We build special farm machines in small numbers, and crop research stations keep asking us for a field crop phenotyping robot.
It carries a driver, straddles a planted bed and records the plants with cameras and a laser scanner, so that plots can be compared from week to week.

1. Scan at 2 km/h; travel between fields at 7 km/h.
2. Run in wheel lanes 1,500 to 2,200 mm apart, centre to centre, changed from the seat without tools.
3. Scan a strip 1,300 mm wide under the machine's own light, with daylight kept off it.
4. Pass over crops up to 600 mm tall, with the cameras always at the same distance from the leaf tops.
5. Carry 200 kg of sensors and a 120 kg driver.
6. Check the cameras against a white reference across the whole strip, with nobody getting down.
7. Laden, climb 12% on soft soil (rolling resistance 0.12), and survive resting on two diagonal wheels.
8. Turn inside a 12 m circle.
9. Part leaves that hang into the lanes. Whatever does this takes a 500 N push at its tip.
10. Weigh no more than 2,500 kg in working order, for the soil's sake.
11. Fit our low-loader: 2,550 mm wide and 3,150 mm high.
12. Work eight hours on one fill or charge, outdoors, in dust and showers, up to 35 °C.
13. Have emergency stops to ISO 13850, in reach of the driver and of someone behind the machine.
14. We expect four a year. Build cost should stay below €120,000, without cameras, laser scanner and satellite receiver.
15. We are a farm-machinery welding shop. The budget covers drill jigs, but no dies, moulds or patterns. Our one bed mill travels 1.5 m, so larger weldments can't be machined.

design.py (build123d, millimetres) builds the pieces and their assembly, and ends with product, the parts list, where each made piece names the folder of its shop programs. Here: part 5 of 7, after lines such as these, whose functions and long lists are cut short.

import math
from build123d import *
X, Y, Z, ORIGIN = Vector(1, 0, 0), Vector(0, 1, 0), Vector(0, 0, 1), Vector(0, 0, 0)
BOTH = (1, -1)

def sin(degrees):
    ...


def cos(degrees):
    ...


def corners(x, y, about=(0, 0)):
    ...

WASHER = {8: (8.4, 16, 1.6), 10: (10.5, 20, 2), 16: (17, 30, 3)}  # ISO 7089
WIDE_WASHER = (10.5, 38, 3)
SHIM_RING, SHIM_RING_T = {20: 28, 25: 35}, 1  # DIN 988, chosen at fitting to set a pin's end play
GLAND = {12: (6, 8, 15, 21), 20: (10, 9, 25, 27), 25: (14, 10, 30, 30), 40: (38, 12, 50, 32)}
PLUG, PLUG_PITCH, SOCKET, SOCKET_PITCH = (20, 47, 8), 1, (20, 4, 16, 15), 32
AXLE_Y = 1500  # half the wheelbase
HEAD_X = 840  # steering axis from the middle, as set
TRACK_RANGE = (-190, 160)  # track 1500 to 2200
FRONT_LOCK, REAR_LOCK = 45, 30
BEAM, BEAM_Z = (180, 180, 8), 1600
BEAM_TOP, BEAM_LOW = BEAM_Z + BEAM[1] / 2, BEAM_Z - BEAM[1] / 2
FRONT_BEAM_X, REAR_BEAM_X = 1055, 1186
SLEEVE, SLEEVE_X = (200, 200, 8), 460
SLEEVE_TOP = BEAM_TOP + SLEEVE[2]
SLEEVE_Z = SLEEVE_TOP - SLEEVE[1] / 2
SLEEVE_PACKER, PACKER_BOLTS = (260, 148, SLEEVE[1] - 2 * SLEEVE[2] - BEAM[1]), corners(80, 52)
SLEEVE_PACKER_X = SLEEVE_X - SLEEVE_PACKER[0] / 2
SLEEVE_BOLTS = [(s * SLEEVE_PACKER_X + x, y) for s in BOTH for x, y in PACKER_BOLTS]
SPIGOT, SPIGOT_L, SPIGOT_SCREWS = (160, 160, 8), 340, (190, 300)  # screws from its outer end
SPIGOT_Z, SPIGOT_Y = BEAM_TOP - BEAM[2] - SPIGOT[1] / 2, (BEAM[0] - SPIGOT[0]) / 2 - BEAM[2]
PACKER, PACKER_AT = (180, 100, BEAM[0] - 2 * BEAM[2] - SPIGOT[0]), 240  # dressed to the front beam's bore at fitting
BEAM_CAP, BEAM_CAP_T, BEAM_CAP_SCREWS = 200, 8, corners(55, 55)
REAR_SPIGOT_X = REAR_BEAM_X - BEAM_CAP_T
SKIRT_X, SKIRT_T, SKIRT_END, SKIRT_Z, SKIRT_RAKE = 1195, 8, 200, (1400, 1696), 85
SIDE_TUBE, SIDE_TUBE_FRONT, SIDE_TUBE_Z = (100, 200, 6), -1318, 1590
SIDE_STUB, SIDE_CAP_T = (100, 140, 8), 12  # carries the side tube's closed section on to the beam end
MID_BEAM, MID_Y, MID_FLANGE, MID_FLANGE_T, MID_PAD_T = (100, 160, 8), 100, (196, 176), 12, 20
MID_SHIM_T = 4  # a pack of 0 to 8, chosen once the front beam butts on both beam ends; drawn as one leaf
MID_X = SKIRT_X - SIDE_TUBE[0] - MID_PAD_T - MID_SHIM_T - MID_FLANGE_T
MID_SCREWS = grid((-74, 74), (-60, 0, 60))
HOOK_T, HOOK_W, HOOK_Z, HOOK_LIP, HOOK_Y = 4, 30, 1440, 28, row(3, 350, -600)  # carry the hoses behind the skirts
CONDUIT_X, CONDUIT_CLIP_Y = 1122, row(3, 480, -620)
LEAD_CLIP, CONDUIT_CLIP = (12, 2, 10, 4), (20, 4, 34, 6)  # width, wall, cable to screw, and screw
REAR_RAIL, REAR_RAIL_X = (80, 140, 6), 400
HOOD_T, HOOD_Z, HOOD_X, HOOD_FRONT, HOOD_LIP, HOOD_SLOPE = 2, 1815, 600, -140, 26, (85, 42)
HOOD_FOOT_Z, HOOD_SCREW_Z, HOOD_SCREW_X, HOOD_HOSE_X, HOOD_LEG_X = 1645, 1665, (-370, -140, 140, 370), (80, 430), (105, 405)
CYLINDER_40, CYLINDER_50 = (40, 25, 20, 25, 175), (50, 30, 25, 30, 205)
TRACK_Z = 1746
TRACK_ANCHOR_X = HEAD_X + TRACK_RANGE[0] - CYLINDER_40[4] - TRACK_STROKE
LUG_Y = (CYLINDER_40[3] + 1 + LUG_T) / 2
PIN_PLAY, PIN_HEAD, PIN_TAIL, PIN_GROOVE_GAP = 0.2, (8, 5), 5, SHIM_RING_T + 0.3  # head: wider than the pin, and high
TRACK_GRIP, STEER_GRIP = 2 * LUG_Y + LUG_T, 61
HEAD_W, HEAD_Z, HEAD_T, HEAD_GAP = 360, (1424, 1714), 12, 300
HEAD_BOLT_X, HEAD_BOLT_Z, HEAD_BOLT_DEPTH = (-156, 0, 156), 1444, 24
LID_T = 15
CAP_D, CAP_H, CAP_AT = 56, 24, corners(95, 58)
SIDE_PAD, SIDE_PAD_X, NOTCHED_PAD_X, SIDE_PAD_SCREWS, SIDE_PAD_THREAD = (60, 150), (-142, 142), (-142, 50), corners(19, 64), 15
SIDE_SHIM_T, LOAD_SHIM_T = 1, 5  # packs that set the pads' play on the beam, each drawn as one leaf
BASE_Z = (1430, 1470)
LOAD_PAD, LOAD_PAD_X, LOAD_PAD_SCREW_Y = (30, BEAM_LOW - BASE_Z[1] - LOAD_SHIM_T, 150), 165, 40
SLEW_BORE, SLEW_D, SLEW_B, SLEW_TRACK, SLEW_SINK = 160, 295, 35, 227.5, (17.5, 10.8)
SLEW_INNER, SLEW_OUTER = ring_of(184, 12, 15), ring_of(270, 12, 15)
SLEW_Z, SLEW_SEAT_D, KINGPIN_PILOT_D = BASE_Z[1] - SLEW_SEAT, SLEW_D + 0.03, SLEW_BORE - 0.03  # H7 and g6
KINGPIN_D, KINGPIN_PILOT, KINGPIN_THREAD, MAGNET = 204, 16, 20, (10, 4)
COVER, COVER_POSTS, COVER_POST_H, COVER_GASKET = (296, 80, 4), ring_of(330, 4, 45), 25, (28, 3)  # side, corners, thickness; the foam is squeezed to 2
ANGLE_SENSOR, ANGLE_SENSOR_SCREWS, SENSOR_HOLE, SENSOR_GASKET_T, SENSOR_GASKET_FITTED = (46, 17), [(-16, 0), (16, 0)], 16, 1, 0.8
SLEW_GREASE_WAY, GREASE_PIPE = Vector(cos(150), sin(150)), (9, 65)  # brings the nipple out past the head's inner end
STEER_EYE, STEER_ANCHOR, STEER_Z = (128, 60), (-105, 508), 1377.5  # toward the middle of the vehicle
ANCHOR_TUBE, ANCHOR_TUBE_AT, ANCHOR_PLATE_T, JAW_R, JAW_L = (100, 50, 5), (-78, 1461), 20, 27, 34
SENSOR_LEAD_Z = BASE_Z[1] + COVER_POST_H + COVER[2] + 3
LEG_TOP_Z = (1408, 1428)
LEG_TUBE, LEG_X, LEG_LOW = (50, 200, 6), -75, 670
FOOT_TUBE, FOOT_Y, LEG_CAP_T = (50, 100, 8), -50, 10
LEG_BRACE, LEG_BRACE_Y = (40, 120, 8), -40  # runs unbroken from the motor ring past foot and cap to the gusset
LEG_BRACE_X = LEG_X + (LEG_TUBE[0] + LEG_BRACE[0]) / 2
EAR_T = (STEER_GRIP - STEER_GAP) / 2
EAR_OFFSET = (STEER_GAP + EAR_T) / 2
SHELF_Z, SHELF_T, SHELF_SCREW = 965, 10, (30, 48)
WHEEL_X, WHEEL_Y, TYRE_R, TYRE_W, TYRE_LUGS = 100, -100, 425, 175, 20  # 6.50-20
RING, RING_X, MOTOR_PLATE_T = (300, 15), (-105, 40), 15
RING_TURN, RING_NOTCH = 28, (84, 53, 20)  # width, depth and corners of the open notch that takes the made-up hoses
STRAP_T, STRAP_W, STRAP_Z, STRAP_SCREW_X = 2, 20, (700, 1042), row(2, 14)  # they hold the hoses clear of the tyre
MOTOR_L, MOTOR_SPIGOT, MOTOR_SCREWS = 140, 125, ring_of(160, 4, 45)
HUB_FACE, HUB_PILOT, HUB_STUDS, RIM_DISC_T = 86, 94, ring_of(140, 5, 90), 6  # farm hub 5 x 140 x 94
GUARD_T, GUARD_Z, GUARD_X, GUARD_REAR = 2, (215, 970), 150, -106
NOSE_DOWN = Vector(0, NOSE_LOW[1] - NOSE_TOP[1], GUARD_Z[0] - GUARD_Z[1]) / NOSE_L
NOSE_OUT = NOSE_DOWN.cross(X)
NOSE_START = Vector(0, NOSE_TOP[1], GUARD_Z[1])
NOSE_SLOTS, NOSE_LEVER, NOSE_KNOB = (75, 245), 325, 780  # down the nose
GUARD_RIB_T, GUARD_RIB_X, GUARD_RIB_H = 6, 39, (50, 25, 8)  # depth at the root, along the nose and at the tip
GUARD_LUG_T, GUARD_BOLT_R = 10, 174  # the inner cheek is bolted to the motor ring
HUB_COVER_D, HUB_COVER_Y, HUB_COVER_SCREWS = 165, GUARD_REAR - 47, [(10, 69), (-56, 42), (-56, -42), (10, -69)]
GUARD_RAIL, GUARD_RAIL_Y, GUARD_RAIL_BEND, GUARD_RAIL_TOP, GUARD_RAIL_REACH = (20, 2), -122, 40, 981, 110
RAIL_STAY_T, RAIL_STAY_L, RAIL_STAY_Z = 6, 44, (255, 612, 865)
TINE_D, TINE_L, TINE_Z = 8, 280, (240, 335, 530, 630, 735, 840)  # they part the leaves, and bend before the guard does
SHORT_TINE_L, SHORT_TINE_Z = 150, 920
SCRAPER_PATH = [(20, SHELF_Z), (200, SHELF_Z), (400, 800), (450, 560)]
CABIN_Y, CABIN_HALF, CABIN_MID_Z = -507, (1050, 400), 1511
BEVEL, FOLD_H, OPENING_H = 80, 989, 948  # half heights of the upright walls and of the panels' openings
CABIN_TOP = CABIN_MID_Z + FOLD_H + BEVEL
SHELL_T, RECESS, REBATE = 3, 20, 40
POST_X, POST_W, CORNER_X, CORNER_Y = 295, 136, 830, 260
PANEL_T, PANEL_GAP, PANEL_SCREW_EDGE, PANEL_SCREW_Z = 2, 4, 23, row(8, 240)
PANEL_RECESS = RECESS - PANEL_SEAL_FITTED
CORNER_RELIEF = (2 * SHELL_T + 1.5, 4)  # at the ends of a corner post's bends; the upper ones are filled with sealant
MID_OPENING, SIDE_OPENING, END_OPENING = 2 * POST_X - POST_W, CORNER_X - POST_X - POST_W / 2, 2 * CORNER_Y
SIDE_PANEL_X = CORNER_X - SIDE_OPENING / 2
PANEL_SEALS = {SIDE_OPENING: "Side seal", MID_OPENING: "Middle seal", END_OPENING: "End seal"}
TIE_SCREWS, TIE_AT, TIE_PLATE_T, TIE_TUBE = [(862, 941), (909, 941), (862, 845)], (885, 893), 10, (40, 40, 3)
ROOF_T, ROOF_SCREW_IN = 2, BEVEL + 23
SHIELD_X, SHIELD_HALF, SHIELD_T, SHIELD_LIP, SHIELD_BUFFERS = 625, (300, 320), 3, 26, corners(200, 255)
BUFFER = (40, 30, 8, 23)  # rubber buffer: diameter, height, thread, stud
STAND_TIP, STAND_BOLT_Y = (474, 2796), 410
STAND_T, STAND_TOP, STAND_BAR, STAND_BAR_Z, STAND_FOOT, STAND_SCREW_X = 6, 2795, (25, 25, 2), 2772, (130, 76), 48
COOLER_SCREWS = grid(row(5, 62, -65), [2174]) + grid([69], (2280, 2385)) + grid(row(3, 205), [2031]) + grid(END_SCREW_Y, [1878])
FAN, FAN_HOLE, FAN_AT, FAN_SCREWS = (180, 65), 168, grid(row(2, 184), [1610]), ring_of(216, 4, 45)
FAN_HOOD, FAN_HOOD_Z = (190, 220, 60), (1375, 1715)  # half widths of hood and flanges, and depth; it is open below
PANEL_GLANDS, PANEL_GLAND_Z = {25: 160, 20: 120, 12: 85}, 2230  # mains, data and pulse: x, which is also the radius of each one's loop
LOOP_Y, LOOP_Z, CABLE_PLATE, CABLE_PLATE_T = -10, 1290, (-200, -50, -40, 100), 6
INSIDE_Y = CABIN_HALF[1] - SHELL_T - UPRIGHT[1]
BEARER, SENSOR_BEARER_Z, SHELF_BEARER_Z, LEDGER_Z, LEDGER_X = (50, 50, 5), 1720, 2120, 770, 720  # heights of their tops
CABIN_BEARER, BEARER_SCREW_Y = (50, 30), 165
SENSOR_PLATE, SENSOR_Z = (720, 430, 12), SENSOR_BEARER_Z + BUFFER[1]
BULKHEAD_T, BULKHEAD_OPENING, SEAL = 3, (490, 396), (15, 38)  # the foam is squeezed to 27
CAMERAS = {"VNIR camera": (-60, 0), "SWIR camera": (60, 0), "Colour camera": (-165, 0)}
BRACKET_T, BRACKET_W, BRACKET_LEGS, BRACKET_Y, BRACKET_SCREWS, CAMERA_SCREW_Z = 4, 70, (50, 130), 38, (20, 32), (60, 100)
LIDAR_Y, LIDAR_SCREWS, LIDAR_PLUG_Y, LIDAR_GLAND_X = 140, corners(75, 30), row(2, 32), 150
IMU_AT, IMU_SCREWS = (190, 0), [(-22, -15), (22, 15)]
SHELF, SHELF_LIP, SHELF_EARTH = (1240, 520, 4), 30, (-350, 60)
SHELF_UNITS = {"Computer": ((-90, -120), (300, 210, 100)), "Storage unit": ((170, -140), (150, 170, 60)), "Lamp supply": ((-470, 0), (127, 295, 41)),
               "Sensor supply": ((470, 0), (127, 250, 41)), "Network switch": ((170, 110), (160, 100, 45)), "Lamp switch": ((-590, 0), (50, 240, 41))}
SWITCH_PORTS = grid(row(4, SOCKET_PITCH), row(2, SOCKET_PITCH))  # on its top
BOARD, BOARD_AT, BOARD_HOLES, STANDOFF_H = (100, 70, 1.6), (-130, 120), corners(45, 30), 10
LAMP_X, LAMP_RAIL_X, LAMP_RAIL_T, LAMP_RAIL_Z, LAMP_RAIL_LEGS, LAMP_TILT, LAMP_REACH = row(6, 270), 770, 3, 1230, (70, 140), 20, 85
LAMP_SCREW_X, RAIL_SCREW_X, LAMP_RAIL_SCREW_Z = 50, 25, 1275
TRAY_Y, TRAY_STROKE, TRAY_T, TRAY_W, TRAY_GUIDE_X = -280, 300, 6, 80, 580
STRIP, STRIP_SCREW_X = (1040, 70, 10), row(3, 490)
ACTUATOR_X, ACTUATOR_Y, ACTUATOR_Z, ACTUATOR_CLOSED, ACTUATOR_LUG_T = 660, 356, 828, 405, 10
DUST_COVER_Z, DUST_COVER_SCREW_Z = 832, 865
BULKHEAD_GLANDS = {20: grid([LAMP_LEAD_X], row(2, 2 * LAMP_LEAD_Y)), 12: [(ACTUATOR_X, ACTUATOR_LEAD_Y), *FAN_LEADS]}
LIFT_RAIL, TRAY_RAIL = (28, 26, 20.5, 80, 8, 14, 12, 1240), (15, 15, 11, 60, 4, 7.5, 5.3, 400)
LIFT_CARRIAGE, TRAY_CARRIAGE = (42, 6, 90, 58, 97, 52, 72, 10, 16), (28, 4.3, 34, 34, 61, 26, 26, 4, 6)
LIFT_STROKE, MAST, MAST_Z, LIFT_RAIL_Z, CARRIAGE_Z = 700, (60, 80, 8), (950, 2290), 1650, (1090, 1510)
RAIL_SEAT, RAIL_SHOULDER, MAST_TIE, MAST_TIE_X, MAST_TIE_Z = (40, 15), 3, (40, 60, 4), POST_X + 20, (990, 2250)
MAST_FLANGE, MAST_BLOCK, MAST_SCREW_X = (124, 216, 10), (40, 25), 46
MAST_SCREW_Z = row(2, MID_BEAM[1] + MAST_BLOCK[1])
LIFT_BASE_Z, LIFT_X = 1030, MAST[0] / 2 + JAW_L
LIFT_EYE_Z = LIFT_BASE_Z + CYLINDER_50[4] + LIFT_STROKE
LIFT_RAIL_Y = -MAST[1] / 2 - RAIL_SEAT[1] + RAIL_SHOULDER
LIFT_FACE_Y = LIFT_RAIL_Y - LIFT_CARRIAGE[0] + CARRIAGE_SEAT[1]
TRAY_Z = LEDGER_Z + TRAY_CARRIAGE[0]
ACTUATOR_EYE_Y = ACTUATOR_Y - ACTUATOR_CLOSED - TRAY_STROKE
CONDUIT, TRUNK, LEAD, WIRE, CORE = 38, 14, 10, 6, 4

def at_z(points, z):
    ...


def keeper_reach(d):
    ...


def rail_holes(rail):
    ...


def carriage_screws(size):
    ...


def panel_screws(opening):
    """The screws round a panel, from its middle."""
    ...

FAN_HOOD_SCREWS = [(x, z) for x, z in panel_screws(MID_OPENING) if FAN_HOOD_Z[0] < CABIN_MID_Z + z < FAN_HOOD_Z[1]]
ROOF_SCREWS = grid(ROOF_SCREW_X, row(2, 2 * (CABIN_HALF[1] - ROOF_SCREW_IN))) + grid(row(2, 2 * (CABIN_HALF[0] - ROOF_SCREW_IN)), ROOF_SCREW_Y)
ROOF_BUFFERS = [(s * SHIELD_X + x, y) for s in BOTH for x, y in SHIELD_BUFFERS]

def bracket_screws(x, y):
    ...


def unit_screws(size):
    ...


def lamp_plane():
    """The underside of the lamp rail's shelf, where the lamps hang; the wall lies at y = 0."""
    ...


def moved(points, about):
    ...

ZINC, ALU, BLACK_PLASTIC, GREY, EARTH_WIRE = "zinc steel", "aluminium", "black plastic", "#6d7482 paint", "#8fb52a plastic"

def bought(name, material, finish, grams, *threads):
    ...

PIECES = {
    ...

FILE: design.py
    "Cap screw M3x6": {"bought": "ISO4762 M3x6", "finish": ZINC},
    "Cap screw M4x8": {"bought": "ISO4762 M4x8", "finish": ZINC},
    "Cap screw M4x10": {"bought": "ISO4762 M4x10", "finish": ZINC},
    "Cap screw M4x16": {"bought": "ISO4762 M4x16", "finish": ZINC},
    "Cap screw M5x8": {"bought": "ISO4762 M5x8", "finish": ZINC},
    "Cap screw M5x12": {"bought": "ISO4762 M5x12", "finish": ZINC},
    "Cap screw M6x12": {"bought": "ISO4762 M6x12", "finish": ZINC},
    "Cap screw M6x16": {"bought": "ISO4762 M6x16", "finish": ZINC},
    "Cap screw M6x20": {"bought": "ISO4762 M6x20", "finish": ZINC},
    "Cap screw M6x65": {"bought": "ISO4762 M6x65", "finish": ZINC},
    "Cap screw M8x16": {"bought": "ISO4762 M8x16", "finish": ZINC},
    "Cap screw M8x20": {"bought": "ISO4762 M8x20", "finish": ZINC},
    "Cap screw M8x25": {"bought": "ISO4762 M8x25", "finish": ZINC},
    "Cap screw M8x65": {"bought": "ISO4762 M8x65", "finish": ZINC},
    "Cap screw M10x20": {"bought": "ISO4762 M10x20", "finish": ZINC},
    "Cap screw M10x30": {"bought": "ISO4762 M10x30", "finish": ZINC},
    "Cap screw M10x40": {"bought": "ISO4762 M10x40", "finish": ZINC},
    "Cap screw M12x35": {"bought": "ISO4762 M12x35", "finish": ZINC},
    "Cap screw M16x40": {"bought": "ISO4762 M16x40", "finish": ZINC},
    "Hex screw M6x20": {"bought": "ISO4017 M6x20", "finish": ZINC},
    "Hex screw M8x12": {"bought": "ISO4017 M8x12", "finish": ZINC},
    "Hex screw M8x16": {"bought": "ISO4017 M8x16", "finish": ZINC},
    "Hex screw M8x20": {"bought": "ISO4017 M8x20", "finish": ZINC},
    "Hex screw M8x40": {"bought": "ISO4017 M8x40", "finish": ZINC},
    "Hex screw M8x50": {"bought": "ISO4017 M8x50", "finish": ZINC},
    "Hex screw M8x80": {"bought": "ISO4017 M8x80", "finish": ZINC},
    "Hex screw M10x16": {"bought": "ISO4017 M10x16", "finish": ZINC},
    "Hex screw M10x20": {"bought": "ISO4017 M10x20", "finish": ZINC},
    "Hex screw M10x30": {"bought": "ISO4017 M10x30", "finish": ZINC},
    "Hex screw M12x20": {"bought": "ISO4017 M12x20", "finish": ZINC},
    "Hex screw M12x30": {"bought": "ISO4017 M12x30", "finish": ZINC},
    "Hex screw M16x35": {"bought": "ISO4017 M16x35", "finish": ZINC},
    "Hex screw M16x55": {"bought": "ISO4017 M16x55", "finish": ZINC},
    "Hex screw M16x230": {"bought": "ISO4017 M16x230", "finish": ZINC},
    "Nut M10": {"bought": "ISO4032 M10", "finish": ZINC},
    "Lock nut M6": {"bought": "ISO7040 M6", "finish": ZINC},
    "Lock nut M8": {"bought": "ISO7040 M8", "finish": ZINC},
    "Lock nut M12": {"bought": "ISO7040 M12", "finish": ZINC},
    "Lock nut M16": {"bought": "ISO7040 M16", "finish": ZINC},
    "Washer M8": {"bought": "ISO7089 M8", "finish": ZINC},
    "Washer M10": {"bought": "ISO7089 M10", "finish": ZINC},
    "Washer M16": {"bought": "ISO7089 M16", "finish": ZINC},
    "Retaining ring 20": bought("two-turn spiral retaining ring for a 20 mm shaft with DIN 471 groove", "stainless spring steel 301", "stainless steel", 1.2),
    "Retaining ring 25": bought("two-turn spiral retaining ring for a 25 mm shaft with DIN 471 groove", "stainless spring steel 301", "stainless steel", 1.7),
    "Shim ring 20": bought("shim ring 20 x 28 x 1, steel, DIN 988", "steel strip, cold rolled", "steel", 2.4),
    "Shim ring 25": bought("shim ring 25 x 35 x 1, steel, DIN 988", "steel strip, cold rolled", "steel", 3.7),
}
for piece_name, entry in PIECES.items():
    if "bought" not in entry:
        entry.setdefault("folder", piece_name.lower().replace(" ", "_"))


# ---------------------------------------------------------------- where the copies go, and in which order

PLACES, BODIES = {}, {"frame": []}
JOINS, JOINTS, LOOPS, DRIVES, STOPS, CABLES, TYRES = [], [], [], [], [], [], []


class Stage:
    """A sub-assembly with its steps. Its points are measured from origin, and mirrored in x where side is -1."""

    def __init__(self, body, origin=ORIGIN, side=1):
        self.body, self.origin, self.side, self.steps = body, Vector(origin), side, []

    def aside(self, body=None):
        return Stage(body or self.body, self.origin, self.side)

    def way(self, v):
        v = Vector(v)
        return Vector(v.X * self.side, v.Y, v.Z)

    def point(self, p):
        return self.origin + self.way(p)

    def flat(self, at=ORIGIN, x=X, y=Y):
        """The place of a plate, by its middle plane."""
        return Plane(self.point(at), self.way(x), self.way(x).cross(self.way(y))).location

    def axial(self, at=ORIGIN, z=Z, x=None):
        """The place of a piece, by its z axis."""
        z = Vector(z).normalized()
        x = x if x is not None else X if abs(z.X) < 0.9 else Y
        return Plane(self.point(at), self.way(x - z * x.dot(z)), self.way(z)).location

    def copy(self, piece, place, body=None):
        PLACES.setdefault(piece, []).append(place)
        name = f"{piece}-{len(PLACES[piece])}"
        BODIES.setdefault(body or self.body, []).append(name)
        return name

    def step(self, names, way, travel, then=()):
        """The way in is given from the place outward: along way, then by further moves."""
        moves = {"path": [list(self.way(move)) for move in (way * travel, *then)]} if then else {"from": list(self.way(way)), "travel": travel}
        self.steps.append({"put": names, **(moves if self.steps else {})})
        return names

    def put(self, piece, *places, way=Z, travel=150, body=None, then=(), **joins):
        """One step. Joins are given by their kind, as weld=copy or weld=[copies]."""
        names = self.step([self.copy(piece, place, body) for place in places], way, travel, then)
        for kind, others in joins.items():
            JOINS.extend([name, other, kind] for name in names for other in ([others] if isinstance(others, str) else others))
        return names[0] if len(names) == 1 else names

    def unit(self, pieces, place, way=Z, travel=150):
        """The parts of one bought unit."""
        return self.step([self.copy(piece, place) for piece in pieces], way, travel)

    def fit(self, piece, points, out=Z, travel=50, body=None, **more):
        """Screws, nuts, pins and the like, which come in along their own axis."""
        return self.put(piece, *[self.axial(p, out) for p in points], way=out, travel=travel, body=body, **more)

    def take(self, name, other, way=Z, travel=300, then=()):
        self.steps.append({"group": name, "steps": other.steps})
        self.step(["@" + name], way, travel, then)


def joint(name, kind, on, moves, at, axis, limits=None, **more):
    JOINTS.append({"name": name, "type": kind, "on": on, "moves": moves, "at": list(at), "axis": list(axis), **({"range": list(limits)} if limits else {}), **more})


def drive(name, by, rated, peak, speed):
    # Only the wheels have a true brake: a cylinder is held by its lock valve and the actuator by its self-locking screw
    DRIVES.append({"joint": name, "by": list(by), "rated": rated, "peak": peak, "speed": speed, "brake": True})


def copies(piece, shape):
    return [place * shape for place in PLACES[piece]]


machine = Stage("frame")


def pin_joint(stage, piece, d, grip, middle, out, keeper=None, body=None, then=(), pin_then=()):
    """A headed pin about its middle, with its shim and retaining ring. A pivot's pin has a nipple, and a screw on the keeper's side."""
    middle = Vector(middle)
    head = middle + out * (grip / 2 + PIN_HEAD[1])
    pin = stage.put(piece, stage.axial(middle + out * (grip / 2), out, keeper), way=out, travel=grip + 10, body=body, then=pin_then)
    if keeper is not None:
        stage.fit("Cap screw M5x12", [head + keeper * keeper_reach(d)], out, 20, body)
        stage.fit("Grease nipple", [head], out, 20, body)
    stage.fit(f"Shim ring {d}", [middle - out * (grip / 2 + PIN_GROOVE_GAP - SHIM_RING_T)], -out, 10, body, then=then)
    stage.fit(f"Retaining ring {d}", [middle - out * (grip / 2 + PIN_GROOVE_GAP)], -out, 10, body, then=then, snap=pin)


def fit_glands(stage, m, points, out, t, piece=None, then=()):
    """Glands on one face of a sheet, and their nuts on the other."""
    stage.fit(piece or f"Cable gland M{m}", points, out, 20, then=then)
    stage.fit(f"Gland nut M{m}", [Vector(p) - out * t for p in points], -out, 20)


def fit_entries(stage, entries, t=None):
    """A box's plugs and glands; in a wall of thickness t a gland has a nut."""
    for m, at, out in entries:
        if m not in GLAND:
            stage.fit("Cable plug", [at + out * SOCKET[1]], out, 20)
        elif t:
            fit_glands(stage, m, [at], out, t, "Conduit gland" if GLAND[m][0] == CONDUIT else None)
        else:
            stage.fit(f"Cable gland M{m}", [at], out, 20)


def cylinder(stage, kind, base, eye, ports, bodies, way, travel=120):
    """A cylinder between two pins; gives barrel, rod and the barrel's place."""
    base, eye = Vector(base), Vector(eye)
    along = (eye - base).normalized()
    ports = ports - along * ports.dot(along)
    place = stage.axial(base, ports, along)
    names = [stage.copy(f"{kind} barrel", place, bodies[0]), stage.copy(f"{kind} rod", stage.axial(eye, ports, along), bodies[1])]
    return stage.step(names, way, travel), place


def about_axle(stage, x):
    """The place of a round piece on the wheel's axis, its hose notch up and to the rear on either side."""
    return stage.axial((x, WHEEL_Y, TYRE_R), X, Vector(0, cos(RING_TURN), sin(RING_TURN)))


def weld_leg(leg, inward):
    top = leg.put("Leg top", leg.flat((0, 0, sum(LEG_TOP_Z) / 2)))
    leg.put("Kingpin", leg.axial(Z * SLEW_Z), weld=top)
    tube = leg.put("Leg tube", leg.axial((LEG_X, 0, LEG_LOW + LEG_CAP_T), Z, X * leg.side), way=-Z, weld=top)
    gusset = leg.put("Leg gusset", leg.flat(ORIGIN, X, Z), way=X, travel=300, weld=[tube, top])
    leg.put("Steering ear", *[leg.flat((0, 0, STEER_Z + s * EAR_OFFSET), X, Y * inward) for s in BOTH], way=Y * inward, weld=gusset)
    shelf = leg.put("Leg shelf", leg.flat(Z * (SHELF_Z + SHELF_T / 2)), way=X, travel=300, weld=[tube, gusset])
    cap = leg.put("Leg cap", leg.flat((LEG_X, 0, LEG_LOW + LEG_CAP_T / 2)), way=-Z, weld=tube)
    foot = leg.put("Leg foot", leg.axial((LEG_X, FOOT_Y, LEG_LOW), -Z, X * leg.side), way=-Z, weld=cap)
    brace = leg.put("Leg brace", leg.axial((LEG_BRACE_X, LEG_BRACE_Y, SHELF_Z), -Z, X * leg.side), way=X, weld=[tube, foot, shelf])
    ring = leg.put("Motor ring", about_axle(leg, RING_X[0]), way=-Z, weld=[foot, brace])
    leg.put("Guard lug", leg.flat((WHEEL_X - GUARD_X + GUARD_T + GUARD_LUG_T / 2, WHEEL_Y, TYRE_R), -Y, Z), way=-Y, weld=ring)
    leg.put("Motor plate", about_axle(leg, RING_X[1] - MOTOR_PLATE_T / 2), way=X, weld=ring)


def weld_guard(guard):
    middle = Pos(guard.point(X * WHEEL_X))
    nose = guard.put("Guard nose", guard.flat(NOSE_START + X * WHEEL_X + NOSE_OUT * (GUARD_T / 2), X, NOSE_DOWN))
    cheeks = {s: guard.put(piece, middle, way=X * s * guard.side, weld=nose) for s, piece in zip(BOTH, ("Left cheek", "Right cheek"))}
    outer, rail_x = cheeks[guard.side], WHEEL_X + GUARD_X + RAIL_STAY_L
    guard.put("Notch cover", guard.flat((WHEEL_X + GUARD_X - 1.5 * GUARD_T, WHEEL_Y, TYRE_R), Y, Z), way=Y, travel=200, weld=outer)
    stays = guard.put("Rail stay", *[guard.flat((rail_x, GUARD_RAIL_Y, z), Y, X) for z in RAIL_STAY_Z], way=X, weld=outer)
    rail = guard.put("Guard rail", guard.axial((rail_x, GUARD_RAIL_Y, 0)), travel=800, weld=stays)
    for piece, heights in (("Tine", TINE_Z), ("Short tine", [SHORT_TINE_Z])):
        guard.fit(piece, [(rail_x, GUARD_RAIL_Y - GUARD_RAIL[0] / 2 - 4, z) for z in heights], Y, weld=rail)
    for x, z, out in ((rail_x, GUARD_Z[0], -Z), (rail_x - GUARD_RAIL_REACH, GUARD_RAIL_TOP, -X)):
        guard.fit("Rail plug", [(x, GUARD_RAIL_Y, z)], out, press=rail)
    guard.put("Hub cover", guard.flat((WHEEL_X + GUARD_X - GUARD_T / 2, HUB_COVER_Y, TYRE_R), Y, Z), way=Y, travel=200)
    guard.fit("Panel screw", [(WHEEL_X + GUARD_X, HUB_COVER_Y + y, TYRE_R + z) for y, z in HUB_COVER_SCREWS], X, 20)

def build_leg(name, side, end):
    """A leg with its steering bearing, wheel and guard, as it comes under the beam."""
    head, wheel = f"{name} head", f"{name} wheel"
    leg = Stage(f"{name} leg", (side * HEAD_X, end * AXLE_Y, 0), side)
    weldment = leg.aside()
    weld_leg(weldment, -end)
    leg.take(f"{name} leg weldment", weldment)
    leg.fit("Angle magnet", [Z * (SLEW_Z + KINGPIN_PILOT - MAGNET[1] / 2)], glue=f"Kingpin-{len(PLACES['Kingpin'])}")

    bearing = leg.aside(head)
    bearing.put("Head base", bearing.axial(Z * BASE_Z[1]))
    ring, out = bearing.aside(), Vector(SLEW_GREASE_WAY.X, side * SLEW_GREASE_WAY.Y)
    ring.step([ring.copy("Slewing outer ring", ring.axial(Z * SLEW_Z)), leg.copy("Slewing inner ring", leg.axial(Z * SLEW_Z))], Z, 50)
    for piece, reach in (("Grease pipe", 0), ("Grease nipple", GREASE_PIPE[1])):
        ring.fit(piece, [Z * (SLEW_Z + SLEW_B / 2) + out * (SLEW_D / 2 + reach)], out)
    bearing.take(f"{name} slewing ring", ring, Z, 50)
    bearing.fit("Cap screw M10x40", at_z(SLEW_OUTER, SLEW_Z + SLEW_B - SLEW_SINK[1]))
    bearing.put("Load shim", *[bearing.flat((s * LOAD_PAD_X, 0, BASE_Z[1] + LOAD_SHIM_T / 2)) for s in BOTH])
    bearing.put("Load pad", *[bearing.axial((s * LOAD_PAD_X, 0, BEAM_LOW - LOAD_PAD[1] / 2), -Y * side, X) for s in BOTH])
    bearing.fit("Cap screw M8x65", at_z(corners(LOAD_PAD_X, LOAD_PAD_SCREW_Y), BASE_Z[0]), -Z, 70)
    leg.take(f"{name} steering bearing", bearing, Z, 80)
    leg.fit("Cap screw M10x40", at_z(SLEW_INNER, SLEW_Z + SLEW_B - SLEW_SINK[1]))

    cover, under = leg.aside(head), Z * (BASE_Z[1] + COVER_POST_H)
    leg.fit("Cover post", at_z(COVER_POSTS, BASE_Z[1]), body=head)
    plate = cover.put("Bearing cover", cover.axial(under))
    cover.put("Cover gasket", cover.axial(under), way=-Z, travel=40, glue=plate)
    cover.put("Sensor gasket", cover.axial(under), way=-Z, travel=40)
    cover.put("Angle sensor", cover.axial(under - Z * SENSOR_GASKET_FITTED), way=-Z, travel=40)
    cover.fit("Cap screw M4x10", at_z(ANGLE_SENSOR_SCREWS, under.Z + COVER[2]))
    leg.take(f"{name} bearing cover", cover, Z, 60)
    leg.fit("Cap screw M5x12", at_z(COVER_POSTS, under.Z + COVER[2]), body=head)

    straps = [Vector(LEG_X, LEG_TUBE[1] / 2, z) for z in STRAP_Z]
    leg.put("Hose strap", *[leg.flat(p) for p in straps], way=Y)
    leg.fit("Cap screw M5x8", [p + Vector(x, STRAP_T) for p in straps for x in STRAP_SCREW_X], Y)
    place = about_axle(leg, RING_X[1])
    motor = leg.step([leg.copy("Wheel motor", place), leg.copy("Wheel hub", place, wheel)], X, 150)
    leg.put("Cap screw M12x35", *[place * Location((x, y, -MOTOR_PLATE_T), (180, 0, 0)) for x, y in MOTOR_SCREWS], way=-X)
    rim = leg.copy("Wheel rim", about_axle(leg, WHEEL_X), wheel)
    tyre = leg.copy("Tyre", leg.axial((WHEEL_X, WHEEL_Y, TYRE_R), -X * side, Z), wheel)
    leg.step([rim, tyre], X, 250)
    leg.put("Wheel nut", *[place * Pos(x, y, HUB_FACE + RIM_DISC_T) for x, y in HUB_STUDS], way=X, body=wheel)

    scraper, (knee, tip) = leg.aside(), (Vector(WHEEL_X, *p) for p in SCRAPER_PATH[-2:])
    arm = scraper.put("Scraper arm", Pos(leg.point(X * WHEEL_X)))
    scraper.put("Scraper blade", Plane(leg.point(tip), X, tip - knee).location, way=-Z, weld=arm)
    leg.take(f"{name} scraper", scraper, Y, 150)
    hanger = leg.aside()
    arm = hanger.put("Guard arm", Pos(leg.point(X * WHEEL_X)))
    hanger.put("Guard rib", *[hanger.flat(X * (WHEEL_X + s * GUARD_RIB_X), Y, Z) for s in BOTH], way=-Z, weld=arm)
    leg.take(f"{name} guard arm", hanger, -Y, 150)
    leg.fit("Hex screw M10x20", at_z(corners(*SHELF_SCREW, (WHEEL_X, 0)), SHELF_Z + SHELF_T))
    guard = leg.aside()
    weld_guard(guard)
    leg.take(f"{name} guard", guard, -Y, 1000)
    for piece, down, up in (("Wide washer", NOSE_LEVER, 0), ("Clamping lever", NOSE_LEVER, WIDE_WASHER[2]), ("Star knob", NOSE_KNOB, 0)):
        leg.put(piece, leg.axial(NOSE_START + X * WHEEL_X + NOSE_DOWN * down + NOSE_OUT * (GUARD_T + up), NOSE_OUT, NOSE_DOWN + X * (0.6 * side)), way=NOSE_OUT, travel=50)
    for piece, under in (("Wide washer", 0), ("Hex screw M10x16", WIDE_WASHER[2])):
        leg.fit(piece, [(WHEEL_X - GUARD_X - under, WHEEL_Y - GUARD_BOLT_R, TYRE_R)], -X)

    lock = FRONT_LOCK if end < 0 else REAR_LOCK
    joint(f"{name} track", "slide", "frame", head, leg.point(Z * BEAM_Z), leg.way(X), TRACK_RANGE)
    joint(f"{name} steering", "hinge", head, leg.body, leg.point(Z * (SLEW_Z + SLEW_B / 2)), Z, (-lock, lock))
    joint(wheel, "hinge", leg.body, wheel, leg.point((WHEEL_X, WHEEL_Y, TYRE_R)), X)
    drive(wheel, motor, 890, 970, 318)  # 400 cm3 at 165 and 180 bar, 85% efficient
    TYRES.append([wheel, tyre])
    return leg


def build_head_cage(cage, front):
    lid = cage.put("Head lid", cage.flat(Z * (HEAD_Z[1] - LID_T / 2)))
    plates = {s: ("Notched plate", NOTCHED_PAD_X) if front and s > 0 else ("Head plate", SIDE_PAD_X) for s in BOTH}
    for s, (piece, _) in plates.items():
        cage.put("Head lug", cage.flat((0, s * LUG_Y, TRACK_Z), -X, Z), weld=lid)
        cage.put(piece, cage.flat(Y * (s * (HEAD_GAP + HEAD_T) / 2), X, Z), way=Y * s, weld=lid)
    cage.fit("Pad cap", at_z(CAP_AT, HEAD_Z[1]), weld=lid)
    cage.put("Top pad", *[cage.axial(p) for p in at_z(CAP_AT, HEAD_Z[1] - LID_T)], way=-Z, travel=300)
    for s, (_, pads) in plates.items():
        cage.put("Side shim", *[cage.flat((x, s * (HEAD_GAP - SIDE_SHIM_T) / 2, BEAM_Z), X, Z) for x in pads], way=-Z, travel=260)
        cage.put("Side pad", *[cage.axial((x, s * (HEAD_GAP / 2 - SIDE_SHIM_T), BEAM_Z), -Y * s, Z) for x in pads], way=-Z, travel=260)
        cage.fit("Button screw M6x25", [(x + u, s * (HEAD_GAP / 2 + HEAD_T), BEAM_Z + z) for x in pads for u, z in SIDE_PAD_SCREWS], Y * s)


def weld_anchor(anchor, inward):
    face = HEAD_GAP / 2 + HEAD_T
    flange = anchor.put("Anchor flange", anchor.flat(inward * (face + ANCHOR_PLATE_T / 2), X, Z))
    tube = anchor.put("Anchor tube", anchor.axial(Vector(ANCHOR_TUBE_AT[0], 0, ANCHOR_TUBE_AT[1]) + inward * (face + ANCHOR_PLATE_T), inward), way=inward, weld=flange)
    web = anchor.put("Anchor web", anchor.flat(inward * (STEER_ANCHOR[1] + JAW_L + ANCHOR_PLATE_T / 2), X, Z), way=inward, weld=tube)
    anchor.put("Anchor jaw", *[anchor.flat(Vector(STEER_ANCHOR[0], 0, STEER_Z + s * EAR_OFFSET) + inward * STEER_ANCHOR[1], -X, -inward) for s in BOTH],
               way=X, weld=web)


CORNERS = [("front left", 1, -1), ("front right", -1, -1), ("rear left", 1, 1), ("rear right", -1, 1)]
BARRELS = {}


def fit_corner(name, side, end):
    """The leg comes up under the beam and the cage down over it; then the two cylinders are pinned in."""
    head, inward, face = Stage(f"{name} head", (side * HEAD_X, end * AXLE_Y, 0), side), Y * -end, HEAD_GAP / 2 + HEAD_T
    head.steps = machine.steps
    cage, anchor = head.aside(), head.aside()
    head.take(f"{name} leg", build_leg(name, side, end), -Z, 150)
    build_head_cage(cage, end < 0)
    head.take(f"{name} cage", cage, Z, 300)
    plain = [[(x, s * face * inward.Y, HEAD_BOLT_Z) for x in xs] for s, xs in ((-1, HEAD_BOLT_X), (1, HEAD_BOLT_X[2:]))]
    for points, out in zip(plain, (-inward, inward)):
        head.fit("Washer M16", points, out)
        head.fit("Hex screw M16x35", [Vector(p) + out * WASHER[16][2] for p in points], out)
    weld_anchor(anchor, inward)
    head.take(f"{name} anchor", anchor, -Z, 150)
    points = [Vector(x, 0, HEAD_BOLT_Z) + inward * (face + ANCHOR_PLATE_T) for x in HEAD_BOLT_X[:2]]
    head.fit("Washer M16", points, inward, 150, then=[Z * 1200])
    head.fit("Hex screw M16x55", [p + inward * WASHER[16][2] for p in points], inward, 150, then=[Z * 1200])
    saddle = Z * (SENSOR_LEAD_Z - WIRE / 2) + inward * (face + ANCHOR_PLATE_T / 2)
    head.put("Lead saddle", head.axial(saddle, Z, -X))
    head.fit("Cap screw M4x8", [saddle + Vector(-LEAD_CLIP[2], 0, LEAD_CLIP[1])])

    base, eye = (Vector(x, 0, STEER_Z) + inward * y for x, y in (STEER_ANCHOR, STEER_EYE))
    barrel, piston = f"{name} steering barrel", f"{name} steering rod"
    pair, BARRELS[barrel] = cylinder(head, "Steering", base, eye, -X, (barrel, piston), X + inward * 0.03, 200)
    pin_joint(head, "Cylinder pin", CYLINDER_50[2], STEER_GRIP, base, -Z, inward, then=[X * 150, Z * 1200])
    pin_joint(head, "Cylinder pin", CYLINDER_50[2], STEER_GRIP, eye, -Z, -inward, f"{name} leg")
    joint(barrel, "hinge", head.body, barrel, head.point(base), Z)
    joint(piston, "slide", barrel, piston, head.point(eye), head.way((eye - base).normalized()))
    LOOPS.append({"between": [piston, f"{name} leg"], "at": list(head.point(eye)), "axis": list(Z)})
    drive(f"{name} steering", pair, 900, 1000, 20)  # pulling on the shortest lever at 76 bar, and at the 85 bar of the relief

    base, eye = Vector(TRACK_ANCHOR_X - HEAD_X, 0, TRACK_Z), Z * TRACK_Z
    pair, BARRELS[f"{name} track"] = cylinder(head, "Track", base, eye, Z, ("frame", head.body), Z)
    pin_joint(head, "Track pin", CYLINDER_40[2], TRACK_GRIP, base, -Y, body="frame")
    pin_joint(head, "Track pin", CYLINDER_40[2], TRACK_GRIP, eye, -Y)
    drive(f"{name} track", pair, 13000, 13800, 15)  # pulling at 170 and 180 bar; its valve opens only while the wheels roll, so that the tyres creep across
    STOPS.extend({"joint": f"{name} track", "at": limit, "between": pair} for limit in TRACK_RANGE)


def weld_sleeve(stage, y, **joins):
    sleeve = stage.put("Beam sleeve", stage.flat((0, y, SLEEVE_Z), Y, Z), way=Y, **joins)
    for k in BOTH:
        stage.put("Sleeve lug", *[stage.flat((s * TRACK_ANCHOR_X, y + k * LUG_Y, TRACK_Z), X * s, Z) for s in BOTH], weld=sleeve)
    return sleeve


def fit_beam(stage, piece, y):
    beam, bolts, low = stage.aside(), moved(SLEEVE_BOLTS, (0, y)), SLEEVE_TOP - SLEEVE[1]
    beam.fit("Crush tube", at_z(bolts, BEAM_Z), travel=200, weld=beam.put(piece, beam.flat((0, y, BEAM_Z), Y, Z)))
    stage.take(piece.lower(), beam, X, 1700)
    for s in BOTH:
        stage.put("Sleeve packer", stage.flat((s * SLEEVE_PACKER_X, y, BEAM_LOW - SLEEVE_PACKER[2] / 2)), way=X * s, travel=300)
    for fastener, z, out in (("Hex screw M16x230", SLEEVE_TOP, Z), ("Lock nut M16", low, -Z)):
        stage.fit("Washer M16", at_z(bolts, z), out)
        stage.fit(fastener, at_z(bolts, z + out.Z * WASHER[16][2]), out, 250)


def spigot_place(stage, x, y):
    return stage.axial((x, y + SPIGOT_Y, SPIGOT_Z), -X, -Y * stage.side)


def screw_spigot(side, x, y):
    """Its threads are drilled through the beam's holes, with the joint drawn shut."""
    machine.fit("Hex screw M8x16", [(side * (x - z), y + SPIGOT_Y, BEAM_TOP) for z in SPIGOT_SCREWS])


def fit_side_frame(side):
    frame = Stage("frame", side=side)
    skirt = frame.put("Skirt", frame.flat(X * (SKIRT_X + SKIRT_T / 2), Y, Z))
    spigot = frame.put("Beam spigot", spigot_place(frame, SKIRT_X, -AXLE_Y), way=-X, weld=skirt)
    end = frame.put("Beam end", frame.axial((SKIRT_X, -AXLE_Y, BEAM_Z), -X), way=-X, travel=360, weld=skirt)
    for out in (-Y, -Z):
        frame.put("Spigot packer", frame.axial(Vector(SKIRT_X - PACKER_AT, SPIGOT_Y - AXLE_Y, SPIGOT_Z) + out * ((SPIGOT[0] + PACKER[2]) / 2), out), way=out, weld=spigot)
    x = SKIRT_X - SIDE_TUBE[0] / 2
    stub = frame.put("Side stub", frame.axial((x, BEAM[0] / 2 - AXLE_Y, BEAM_Z), Y), way=Y, weld=[skirt, end])
    cap = frame.put("Side cap", frame.flat((x, SIDE_TUBE_FRONT - SIDE_CAP_T / 2, SIDE_TUBE_Z), X, Z), way=Y, weld=stub)
    tube = frame.put("Side tube", frame.axial((x, SKIRT_END, SIDE_TUBE_Z), -Y), way=-X, weld=[skirt, cap])
    frame.put("Flange pad", frame.flat((SKIRT_X - SIDE_TUBE[0] - MID_PAD_T / 2, MID_Y, SIDE_TUBE_Z), Y, Z), way=-X, weld=tube)
    frame.put("Hose hook", *[frame.flat((SKIRT_X, y, 0), X, Z) for y in HOOK_Y], way=-X, weld=skirt)
    machine.take(f"side frame {side}", frame, X * side, 260)
    machine.put("Flange shim", frame.flat((MID_X + MID_FLANGE_T + MID_SHIM_T / 2, MID_Y, SIDE_TUBE_Z), Y, Z), travel=220)
    machine.fit("Cap screw M16x40", [(side * MID_X, MID_Y + y, SIDE_TUBE_Z + z) for y, z in MID_SCREWS], -X * side)


def build_chassis():
    rear = Stage("frame")
    middle = rear.put("Middle beam", rear.flat((0, MID_Y, SIDE_TUBE_Z), Y, Z))
    for s in BOTH:
        rear.put("Middle flange", rear.flat((s * (MID_X + MID_FLANGE_T / 2), MID_Y, SIDE_TUBE_Z), Y, Z), way=X * s, weld=middle)
    rails = rear.put("Rear rail", *[rear.axial((s * REAR_RAIL_X, MID_Y + MID_BEAM[0] / 2, SIDE_TUBE_Z), Y) for s in BOTH], way=Y, weld=middle)
    weld_sleeve(rear, AXLE_Y, weld=rails)
    weld_deck_bearers(rear, rails)
    weld_lift_mounts(rear, middle)
    machine.take("rear frame", rear)
    fit_beam(machine, "Rear beam", AXLE_Y)
    for side in BOTH:
        plug = Stage("frame", side=side)
        plate = plug.put("Spigot plate", plug.flat((REAR_SPIGOT_X + BEAM_CAP_T / 2, AXLE_Y, BEAM_Z), Y, Z))
        plug.put("Beam spigot", spigot_place(plug, REAR_SPIGOT_X, AXLE_Y), way=-X, weld=plate)
        plug.put("Beam cap", plug.flat((REAR_BEAM_X + BEAM_CAP_T / 2, AXLE_Y, BEAM_Z), Y, Z), way=X)
        plug.fit("Button screw M8x16", [(REAR_BEAM_X + BEAM_CAP_T, AXLE_Y + y, BEAM_Z + z) for y, z in BEAM_CAP_SCREWS], X)
        machine.take(f"beam plug {side}", plug, X * side, 360)
        screw_spigot(side, REAR_SPIGOT_X, AXLE_Y)

    fit_side_frame(1)
    axle = Stage("frame")
    weld_tower(axle, weld_sleeve(axle, -AXLE_Y))
    fit_beam(axle, "Front beam", -AXLE_Y)
    machine.take("front axle", axle, -X, 260)
    screw_spigot(1, SKIRT_X, -AXLE_Y)
    fit_side_frame(-1)
    screw_spigot(-1, SKIRT_X, -AXLE_Y)
    saddles = [Vector(CONDUIT_X, y, SIDE_TUBE_Z + SIDE_TUBE[1] / 2) for y in CONDUIT_CLIP_Y]
    machine.fit("Conduit saddle", saddles)
    machine.fit("Cap screw M6x12", [p + Vector(CONDUIT_CLIP[2], 0, CONDUIT_CLIP[1]) for p in saddles])

    for corner in CORNERS:
        fit_corner(*corner)
    for y in (-AXLE_Y, AXLE_Y):
        machine.put("Beam hood", Pos(0, y, 0), travel=200)
        for piece, under in (("Washer M8", HOOD_T), ("Hex screw M8x12", HOOD_T + WASHER[8][2])):
            machine.fit(piece, [(x, y + SLEEVE[0] / 2 + under, HOOD_SCREW_Z) for x in HOOD_SCREW_X], Y)


def weld_lift_mounts(frame, beam):
    for up, z in zip((-Z, Z), MAST_SCREW_Z):
        frame.put("Mast block", *[frame.flat((s * POST_X, MID_Y + (MAST_BLOCK[0] - MID_BEAM[0]) / 2, SIDE_TUBE_Z + z), Y, Z) for s in BOTH], way=up, weld=beam)
    frame.put("Cable plate", frame.axial(Z * (SIDE_TUBE_Z + MID_BEAM[1] / 2)), weld=beam)


def fit_mast_frame():
    frame, back = Stage("frame"), MAST[1] / 2
    masts = frame.put("Lift mast", *[frame.axial((s * POST_X, 0, MAST_Z[0])) for s in BOTH])
    frame.put("Mast tie", *[frame.flat((0, back + MAST_TIE[0] / 2, z), Y, Z) for z in MAST_TIE_Z], way=Y, weld=masts)
    for s, mast in zip(BOTH, masts):
        frame.put("Rail seat", frame.axial((s * POST_X, LIFT_RAIL_Y, LIFT_RAIL_Z)), way=-Y, weld=mast)
        frame.put("Mast flange", frame.flat((s * POST_X, back + MAST_FLANGE[2] / 2, SIDE_TUBE_Z), X, Z), way=Y, weld=mast)
        frame.put("Lift jaw", *[frame.flat((s * (POST_X + LIFT_X), k * EAR_OFFSET, LIFT_BASE_Z), Z, X * s) for k in BOTH], way=X * s, weld=mast)
    machine.take("mast frame", frame, -Y, 150, [Z * 1200])
    machine.fit("Hex screw M12x30", [(s * POST_X + k * MAST_SCREW_X, back, SIDE_TUBE_Z + z) for s, k in corners(1, 1) for z in MAST_SCREW_Z], -Y)
    for m, x in PANEL_GLANDS.items():
        machine.fit(f"Cable gland M{m}", [(-x, LOOP_Y, SIDE_TUBE_Z + MID_BEAM[1] / 2)], -Z, 20)


def fit_lift(side):
    mast = Stage("frame", X * (side * POST_X), side)
    mast.steps = machine.steps
    mast.put("Lift rail", mast.axial((0, LIFT_RAIL_Y, LIFT_RAIL_Z), -Y, Z), way=-Y)
    mast.fit("Cap screw M8x25", [(0, LIFT_RAIL_Y - LIFT_RAIL[1] + LIFT_RAIL[6], LIFT_RAIL_Z + z) for z in rail_holes(LIFT_RAIL)], -Y)

    slide = mast.aside("cabin")
    plate = slide.put("Lift plate" if side > 0 else "Right lift plate", slide.axial(Y * LIFT_FACE_Y, Y, X * -side))
    cap = slide.put("Lift cap", slide.flat(Z * (LIFT_EYE_Z + JAW_L + EAR_T / 2)), way=Y, weld=plate)
    slide.put("Lift gusset", slide.flat(X * (LIFT_X + 8), Y, Z), way=Y, weld=[plate, cap])
    slide.put("Lift jaw", *[slide.flat((LIFT_X, k * EAR_OFFSET, LIFT_EYE_Z), -X, -Z) for k in BOTH], way=-Z, weld=cap)
    slide.put("Lift carriage", *[slide.axial((0, LIFT_RAIL_Y, z), -Y, Z) for z in CARRIAGE_Z], way=Y)
    slide.fit("Cap screw M8x25", [(y, LIFT_RAIL_Y - LIFT_CARRIAGE[0] + LIFT_CARRIAGE[8], z + x) for z in CARRIAGE_Z for x, y in carriage_screws(LIFT_CARRIAGE)], Y)
    mast.take(f"lift slide {side}", slide, Z, 1500)

    base, eye = Vector(LIFT_X, 0, LIFT_BASE_Z), Vector(LIFT_X, 0, LIFT_EYE_Z)
    pair, BARRELS[f"lift {side}"] = cylinder(mast, "Lift", base, eye, X, ("frame", "cabin"), X)
    pin_joint(mast, "Cylinder pin", CYLINDER_50[2], STEER_GRIP, base, Y, -X)
    pin_joint(mast, "Cylinder pin", CYLINDER_50[2], STEER_GRIP, eye, Y, Z, "cabin")
    return pair


def wall(stage, x, end, z=CABIN_MID_Z, depth=CABIN_HALF[1]):
    """The place of a piece of the front (end -1) or rear (end 1) wall, whose y points into the cabin."""
    return stage.flat((x, end * depth, z), X * -end, Y * -end)


def weld_cabin_end(shell, side, bulkhead, rails):
    middle = Z * CABIN_MID_Z
    posts = [shell.put("Corner post", shell.flat(middle, X * side, Y * end), way=-Z, travel=900, weld=bulkhead) for end in BOTH]
    for up in BOTH:
        tie = shell.aside()
        tube = tie.put("Tie tube", tie.axial(middle + Vector(side * TIE_AT[0], 0, up * TIE_AT[1]), Y))
        for s in BOTH:
            tie.put("Tie plate", tie.flat(middle + Y * (s * (CABIN_HALF[1] - SHELL_T - TIE_PLATE_T / 2)), X * side, Z * up), way=Y * s, weld=tube)
        shell.take(f"cabin tie {side} {up}", tie, Z * up, 200)
    for end in BOTH:
        shell.fit("Button screw M10x16", [(side * x, end * CABIN_HALF[1], CABIN_MID_Z + up * z) for up in BOTH for x, z in TIE_SCREWS], Y * end)
    for up in BOTH:
        rail = shell.put("Short rail", shell.flat(middle + X * (side * CABIN_HALF[0]), Y * (side * up), X * -side), way=Z * up, weld=posts)
        rails[side, 0].append(rail)
        for end, post in zip(BOTH, posts):
            shell.put("Left corner cap" if side * end * up > 0 else "Right corner cap", shell.flat(middle, X * side, Y * end), way=Z * up, weld=[rail, post])
    return posts


def weld_cabin(shell):
    """The inner frame and its bulkhead first, then the posts over its uprights, the two end walls, and the long rails. Gives each wall's rails."""
    uprights, hats, bearers, rails = {-1: [], 1: []}, {-1: [], 1: []}, [], {way: [] for s in BOTH for way in ((s, 0), (0, s))}
    ledgers = {1: shell.put("Ledger", shell.flat((0, INSIDE_Y - BEARER[0] / 2, LEDGER_Z - BEARER[1] / 2), Y, Z))}
    for s in BOTH:
        uprights[1].append(shell.put("Rear upright", wall(shell, s * POST_X, 1, 0, INSIDE_Y), way=Y, weld=ledgers[1]))
        bearers.append(shell.put("Cabin bearer", *[shell.flat((s * POST_X, 0, z - CABIN_BEARER[1] / 2), X, Z) for z in (SENSOR_BEARER_Z, SHELF_BEARER_Z)],
                                 way=-Y, weld=uprights[1][-1]))
    bulkhead = shell.put("Bulkhead", shell.axial(Z * SENSOR_BEARER_Z), way=-Y, travel=800, weld=[lower for lower, _ in bearers])
    for s, pair in zip(BOTH, bearers):
        uprights[-1].append(shell.put("Front upright", wall(shell, s * POST_X, -1, 0, INSIDE_Y), way=-Y, weld=pair))
    ledgers[-1] = shell.put("Ledger", shell.flat((0, BEARER[0] / 2 - INSIDE_Y, LEDGER_Z - BEARER[1] / 2), Y, Z), way=-Z, travel=200, weld=uprights[-1])
    shell.put("Guide bearer", *[shell.flat((s * TRAY_GUIDE_X, 0, LEDGER_Z - BEARER[1] / 2), X, Z) for s in BOTH], weld=list(ledgers.values()))
    shell.put("Ledger lug", shell.flat((ACTUATOR_X + 10 + ACTUATOR_LUG_T / 2, ACTUATOR_Y, ACTUATOR_Z), Y, Z), weld=ledgers[1])
    for end, piece in zip(BOTH, ("Rear post", "Front post")):
        for s, bar in zip(BOTH, uprights[end]):
            hats[end].append(shell.put(piece, wall(shell, s * POST_X, end), way=Y * end, weld=bar))
    gables, (wide, high) = [weld_cabin_end(shell, side, bulkhead, rails) for side in BOTH], CORNER_RELIEF
    for end, *posts in zip(BOTH, *gables):
        for up in BOTH:
            place = shell.flat((0, end * CABIN_HALF[1], CABIN_MID_Z), X * (-end * up), Y * -end)
            rails[0, end].append(shell.put("Long rail", place, way=Z * up, weld=uprights[end] + hats[end] + posts))
    for end, *posts in zip(BOTH, *gables):
        for side, post in zip(BOTH, posts):
            for x, y, out in ((CORNER_X + wide / 2, CABIN_HALF[1] - wide / 2, Y * end), (CABIN_HALF[0] - wide / 2, CORNER_Y + wide / 2, X * side)):
                shell.put("Corner sealant", shell.flat((side * x, end * y, CABIN_MID_Z + OPENING_H + high / 2)), way=out, travel=20, glue=post)
    return rails


def fit_reference(cabin):
    middle = TRAY_Y + TRAY_STROKE / 2
    for s in BOTH:
        cabin.step([cabin.copy("Tray rail", cabin.axial((s * TRAY_GUIDE_X, middle, LEDGER_Z), Z, Y)),
                    cabin.copy("Tray carriage", cabin.axial((s * TRAY_GUIDE_X, TRAY_Y, LEDGER_Z), Z, Y), "reference")], Z, 100, [-Y * 900])
        cabin.fit("Cap screw M4x16", [(s * TRAY_GUIDE_X, middle + y, LEDGER_Z + TRAY_RAIL[1] - TRAY_RAIL[6]) for y in rail_holes(TRAY_RAIL)[2:]])
    tray = cabin.aside("reference")
    plate = tray.put("Reference tray", tray.axial((0, TRAY_Y, TRAY_Z)))
    tray.put("Tray lug", tray.flat((ACTUATOR_X + 10 + ACTUATOR_LUG_T / 2, ACTUATOR_EYE_Y, ACTUATOR_Z), -Y, Z), weld=plate)
    tray.put("Reference strip", tray.axial((0, TRAY_Y, TRAY_Z + TRAY_T)))
    tray.fit("Cap screw M4x16", [(x, TRAY_Y, TRAY_Z + TRAY_T + STRIP[2]) for x in STRIP_SCREW_X])
    cabin.take("white reference", tray, Z, 100, [-Y * TRAY_Y, X * 1900])
    cabin.fit("Cap screw M4x10", [(s * TRAY_GUIDE_X + x, TRAY_Y + y, TRAY_Z + TRAY_T) for s in BOTH for x, y in carriage_screws(TRAY_CARRIAGE)], body="reference")
    pair = cabin.step([cabin.copy("Actuator housing", cabin.axial((ACTUATOR_X, ACTUATOR_Y, ACTUATOR_Z), -Y, -Z)),
                       cabin.copy("Actuator rod", cabin.axial((ACTUATOR_X, ACTUATOR_EYE_Y, ACTUATOR_Z), -Y, -Z), "reference")], Z, 100, [-Y * 900])
    for y, body in ((ACTUATOR_Y, "cabin"), (ACTUATOR_EYE_Y, "reference")):
        cabin.fit("Shoulder screw", [(ACTUATOR_X + 10, y, ACTUATOR_Z)], -X, body=body)
    cabin.put("Dust cover", wall(cabin, 0, -1, 0, INSIDE_Y), way=Y)
    cabin.fit("Cap screw M6x12", [(k * POST_X + s * RAIL_SCREW_X, PANEL_T - INSIDE_Y, DUST_COVER_SCREW_Z) for k, s in corners(1, 1)], Y, 200, then=[-Z * 600])
    joint("reference slide", "slide", "cabin", "reference", cabin.point((TRAY_GUIDE_X, TRAY_Y, TRAY_Z)), Y, (0, TRAY_STROKE))
    drive("reference slide", pair, 200, 250, 50)
    STOPS.extend({"joint": "reference slide", "at": limit, "between": pair} for limit in (0, TRAY_STROKE))


def fit_lamps(cabin):
    for end in BOTH:
        bank = cabin.aside()
        place = wall(bank, 0, end, 0, INSIDE_Y)
        under = Plane(place * lamp_plane().location)
        bank.put("Lamp rail", place)
        bank.put("Halogen lamp", *[under.location * Pos(x, 0, 0) for x in LAMP_X], way=-under.z_dir)
        bank.put("Cap screw M6x12", *[under.location * Pos(x + s * LAMP_SCREW_X, 0, LAMP_RAIL_T) for x in LAMP_X for s in BOTH], way=under.z_dir, travel=30)
        cabin.take(f"lamp bank {end}", bank, Y * -end, 200)
        cabin.fit("Cap screw M6x12", [(k * POST_X + s * RAIL_SCREW_X, end * (INSIDE_Y - LAMP_RAIL_T), LAMP_RAIL_SCREW_Z) for k, s in corners(1, 1)], Y * -end, 20,
                  then=[(0, -200 * end, 100), X * 1500])


def earth_stud(stage, at, face, t, out=Z):
    # The lead's ring terminal and its toothed washer on bare metal are left out
    stage.fit("Hex screw M6x20", [Vector(*at, face) - out * t], -out)
    stage.fit("Lock nut M6", [(*at, face)], out)


def fit_sensors(cabin):
    top, mounts = SENSOR_Z + SENSOR_PLATE[2], corners(POST_X, BEARER_SCREW_Y)
    for m, points in BULKHEAD_GLANDS.items():
        for x, y in points:
            fit_glands(cabin, m, [(x, y, SENSOR_BEARER_Z + BULKHEAD_T)], Z, BULKHEAD_T, then=[Y * (-y / 2), Z * 1000])
    cabin.put("Sensor seal", cabin.axial(Z * (SENSOR_BEARER_Z + BULKHEAD_T)), travel=60, then=[X * 1500], glue="Bulkhead-1")
    cabin.fit("Rubber buffer", at_z(mounts, SENSOR_BEARER_Z))
    plate = cabin.aside()
    plate.put("Sensor plate", plate.axial(Z * SENSOR_Z))
    for piece, (x, y) in CAMERAS.items():
        head = plate.aside()
        head.put("Camera bracket", head.axial((x, y, top)))
        head.put(piece, head.axial((x, y, top)), way=-Y)
        head.fit("Cap screw M6x12", [(x, y + BRACKET_Y + BRACKET_T, top + z) for z in CAMERA_SCREW_Z], Y)
        plate.take(f"{piece} on its bracket", head)
        plate.fit("Cap screw M6x16", at_z(bracket_screws(x, y), top + BRACKET_T))
    plate.fit("Cable gland M12", [(LIDAR_GLAND_X, LIDAR_Y + y, top) for y in LIDAR_PLUG_Y])
    plate.put("Inertial unit", plate.axial((*IMU_AT, top)))
    plate.fit("Cap screw M4x16", [(IMU_AT[0] + x, IMU_AT[1] + y, top + 4) for x, y in IMU_SCREWS])
    cabin.take("sensor plate", plate, Z, 40, [X * 1500])
    for s in BOTH:
        cabin.fit("Cap screw M8x20", [p for p in at_z(mounts, top) if p[0] * s > 0], then=[X * (900 * s)])
    cabin.put("LiDAR", cabin.axial((0, LIDAR_Y, SENSOR_Z)), way=-Z, travel=1350)
    cabin.fit("Cap screw M6x20", [(x, LIDAR_Y + y, top) for x, y in LIDAR_SCREWS])

    shelf, top = cabin.aside(), SHELF_BEARER_Z + SHELF[2]
    shelf.put("Electronics shelf", shelf.axial(Z * SHELF_BEARER_Z))
    for piece, (at, size) in SHELF_UNITS.items():
        shelf.put(piece, shelf.axial((*at, top)))
        shelf.fit("Cap screw M4x10", [(at[0] + x, at[1] + y, SHELF_BEARER_Z) for x, y in unit_screws(size)], -Z)
    holes = [(BOARD_AT[0] + x, BOARD_AT[1] + y) for x, y in BOARD_HOLES]
    at, size = SHELF_UNITS["Network switch"]
    shelf.fit("Network plug", at_z(moved(SWITCH_PORTS, at), top + size[2]))
    earth_stud(shelf, SHELF_EARTH, top, SHELF[2])
    shelf.fit("Standoff", at_z(holes, top))
    shelf.put("Timing board", shelf.axial((*BOARD_AT, top + STANDOFF_H)))
    shelf.fit("Cap screw M3x6", at_z(holes, top + STANDOFF_H + BOARD[2]))
    cabin.take("electronics shelf", shelf, Z, 500)
    cabin.fit("Hex screw M8x12", at_z(mounts, top))

def fit_panels(cabin, rails):
    walls = [(piece, opening, Vector(x, end * CABIN_HALF[1], 0), Y * end)
             for end, centre in zip(BOTH, ("Fan panel", "Middle panel"))
             for piece, opening, x in (("Green panel", SIDE_OPENING, SIDE_PANEL_X), (centre, MID_OPENING, 0), ("Green panel", SIDE_OPENING, -SIDE_PANEL_X))]
    walls += [(piece, END_OPENING, X * (s * CABIN_HALF[0]), X * s) for s, piece in zip(BOTH, ("Cooler panel", "End panel"))]
    for piece, opening, foot, out in walls:
        across, back = Z.cross(out), foot - out * PANEL_RECESS
        cabin.put(PANEL_SEALS[opening], cabin.flat(foot - out * RECESS + Z * CABIN_MID_Z, across, Z), way=out, glue=rails[out.X, out.Y])
        cabin.fit("Seal stop", [foot - out * RECESS + across * u + Z * (CABIN_MID_Z + z) for u, z in panel_screws(opening)], out)
        place = cabin.flat(back + out * (PANEL_T / 2) + Z * CABIN_MID_Z, across, Z)
        if piece in ("Cooler panel", "Fan panel"):
            panel = cabin.aside()
            panel.put(piece, place)
            if piece == "Cooler panel":
                panel.put("Cooler", panel.flat(back, across, Z), way=-out)
                panel.fit("Button screw M6x12", [back + out * PANEL_T + across * u + Z * z for u, z in COOLER_SCREWS], out)
            else:
                panel.put("Filter fan", *[panel.flat(back + across * u + Z * z, across, Z) for u, z in FAN_AT], way=-out)
                panel.fit("Button screw M4x10", [back + out * PANEL_T + across * (x + u) + Z * (z + v) for x, z in FAN_AT for u, v in FAN_SCREWS], out)
                for m, x in PANEL_GLANDS.items():
                    fit_glands(panel, m, [back + Vector(x, PANEL_T, PANEL_GLAND_Z)], out, PANEL_T)
            cabin.take(piece.lower(), panel, out)
        else:
            cabin.put(piece, place, way=out)
        hooded = FAN_HOOD_SCREWS if piece == "Fan panel" else []
        if hooded:
            hood, face = cabin.aside(), back + out * PANEL_T
            sheet = hood.put("Fan hood", hood.axial(face))
            hood.put("Hood lid", hood.axial(face + Z * FAN_HOOD_Z[1]), weld=sheet)
            cabin.take("fan hood", hood, out)
        cabin.fit("Wall screw", [back + out * (PANEL_T * (1 + ((u, z) in hooded))) + across * u + Z * (CABIN_MID_Z + z) for u, z in panel_screws(opening)], out)


def fit_roof(cabin):
    roof, top = cabin.aside(), CABIN_TOP + ROOF_T
    roof.put("Roof", roof.flat(Z * (CABIN_TOP + ROOF_T / 2)))
    roof.fit("Rubber buffer", at_z(ROOF_BUFFERS, top))
    roof.fit("Lock nut M8", at_z(ROOF_BUFFERS, CABIN_TOP), -Z)
    cabin.take("roof", roof)  # bedded in sealant, which is left out
    cabin.fit("Panel screw", at_z(ROOF_SCREWS, top))
    for s, piece in zip(BOTH, ("Lipped shield", "Sun shield")):
        cabin.put(piece, cabin.axial((s * SHIELD_X, 0, top + BUFFER[1])))
    heads = at_z(ROOF_BUFFERS, top + BUFFER[1] + SHIELD_T)
    cabin.fit("Roof knob", [heads.pop(3)])
    cabin.fit("Hex screw M8x12", heads)

    for end in BOTH:
        stand, out, middle = cabin.aside(), (Y * end + Z).normalized(), Vector(0, end * (CABIN_HALF[1] - BEVEL / 2), CABIN_TOP - BEVEL / 2)
        foot = stand.put("Stand foot", stand.axial(middle + out * (STAND_T / 2), out))
        stand.put("Stand cheek", *[stand.flat(X * (s * (STAND_BAR[0] + STAND_T) / 2), Y * end, Z) for s in BOTH], way=out, weld=foot)
        cabin.take(f"roof stand {end}", stand)
        cabin.fit("Hex screw M8x20", [middle + out * STAND_T + X * (s * STAND_SCREW_X) for s in BOTH], out)
        cabin.fit("Lock nut M8", [middle - out * SHELL_T + X * (s * STAND_SCREW_X) for s in BOTH], -out, 260, then=[X * 1200])
    cabin.put("Stand bar", cabin.axial(Z * STAND_BAR_Z, Y))
    for s, piece in zip(BOTH, ("Hex screw M8x50", "Lock nut M8")):
        cabin.fit(piece, [(s * (STAND_BAR[0] / 2 + STAND_T), end * STAND_BOLT_Y, STAND_BAR_Z) for end in BOTH], X * s, 60)
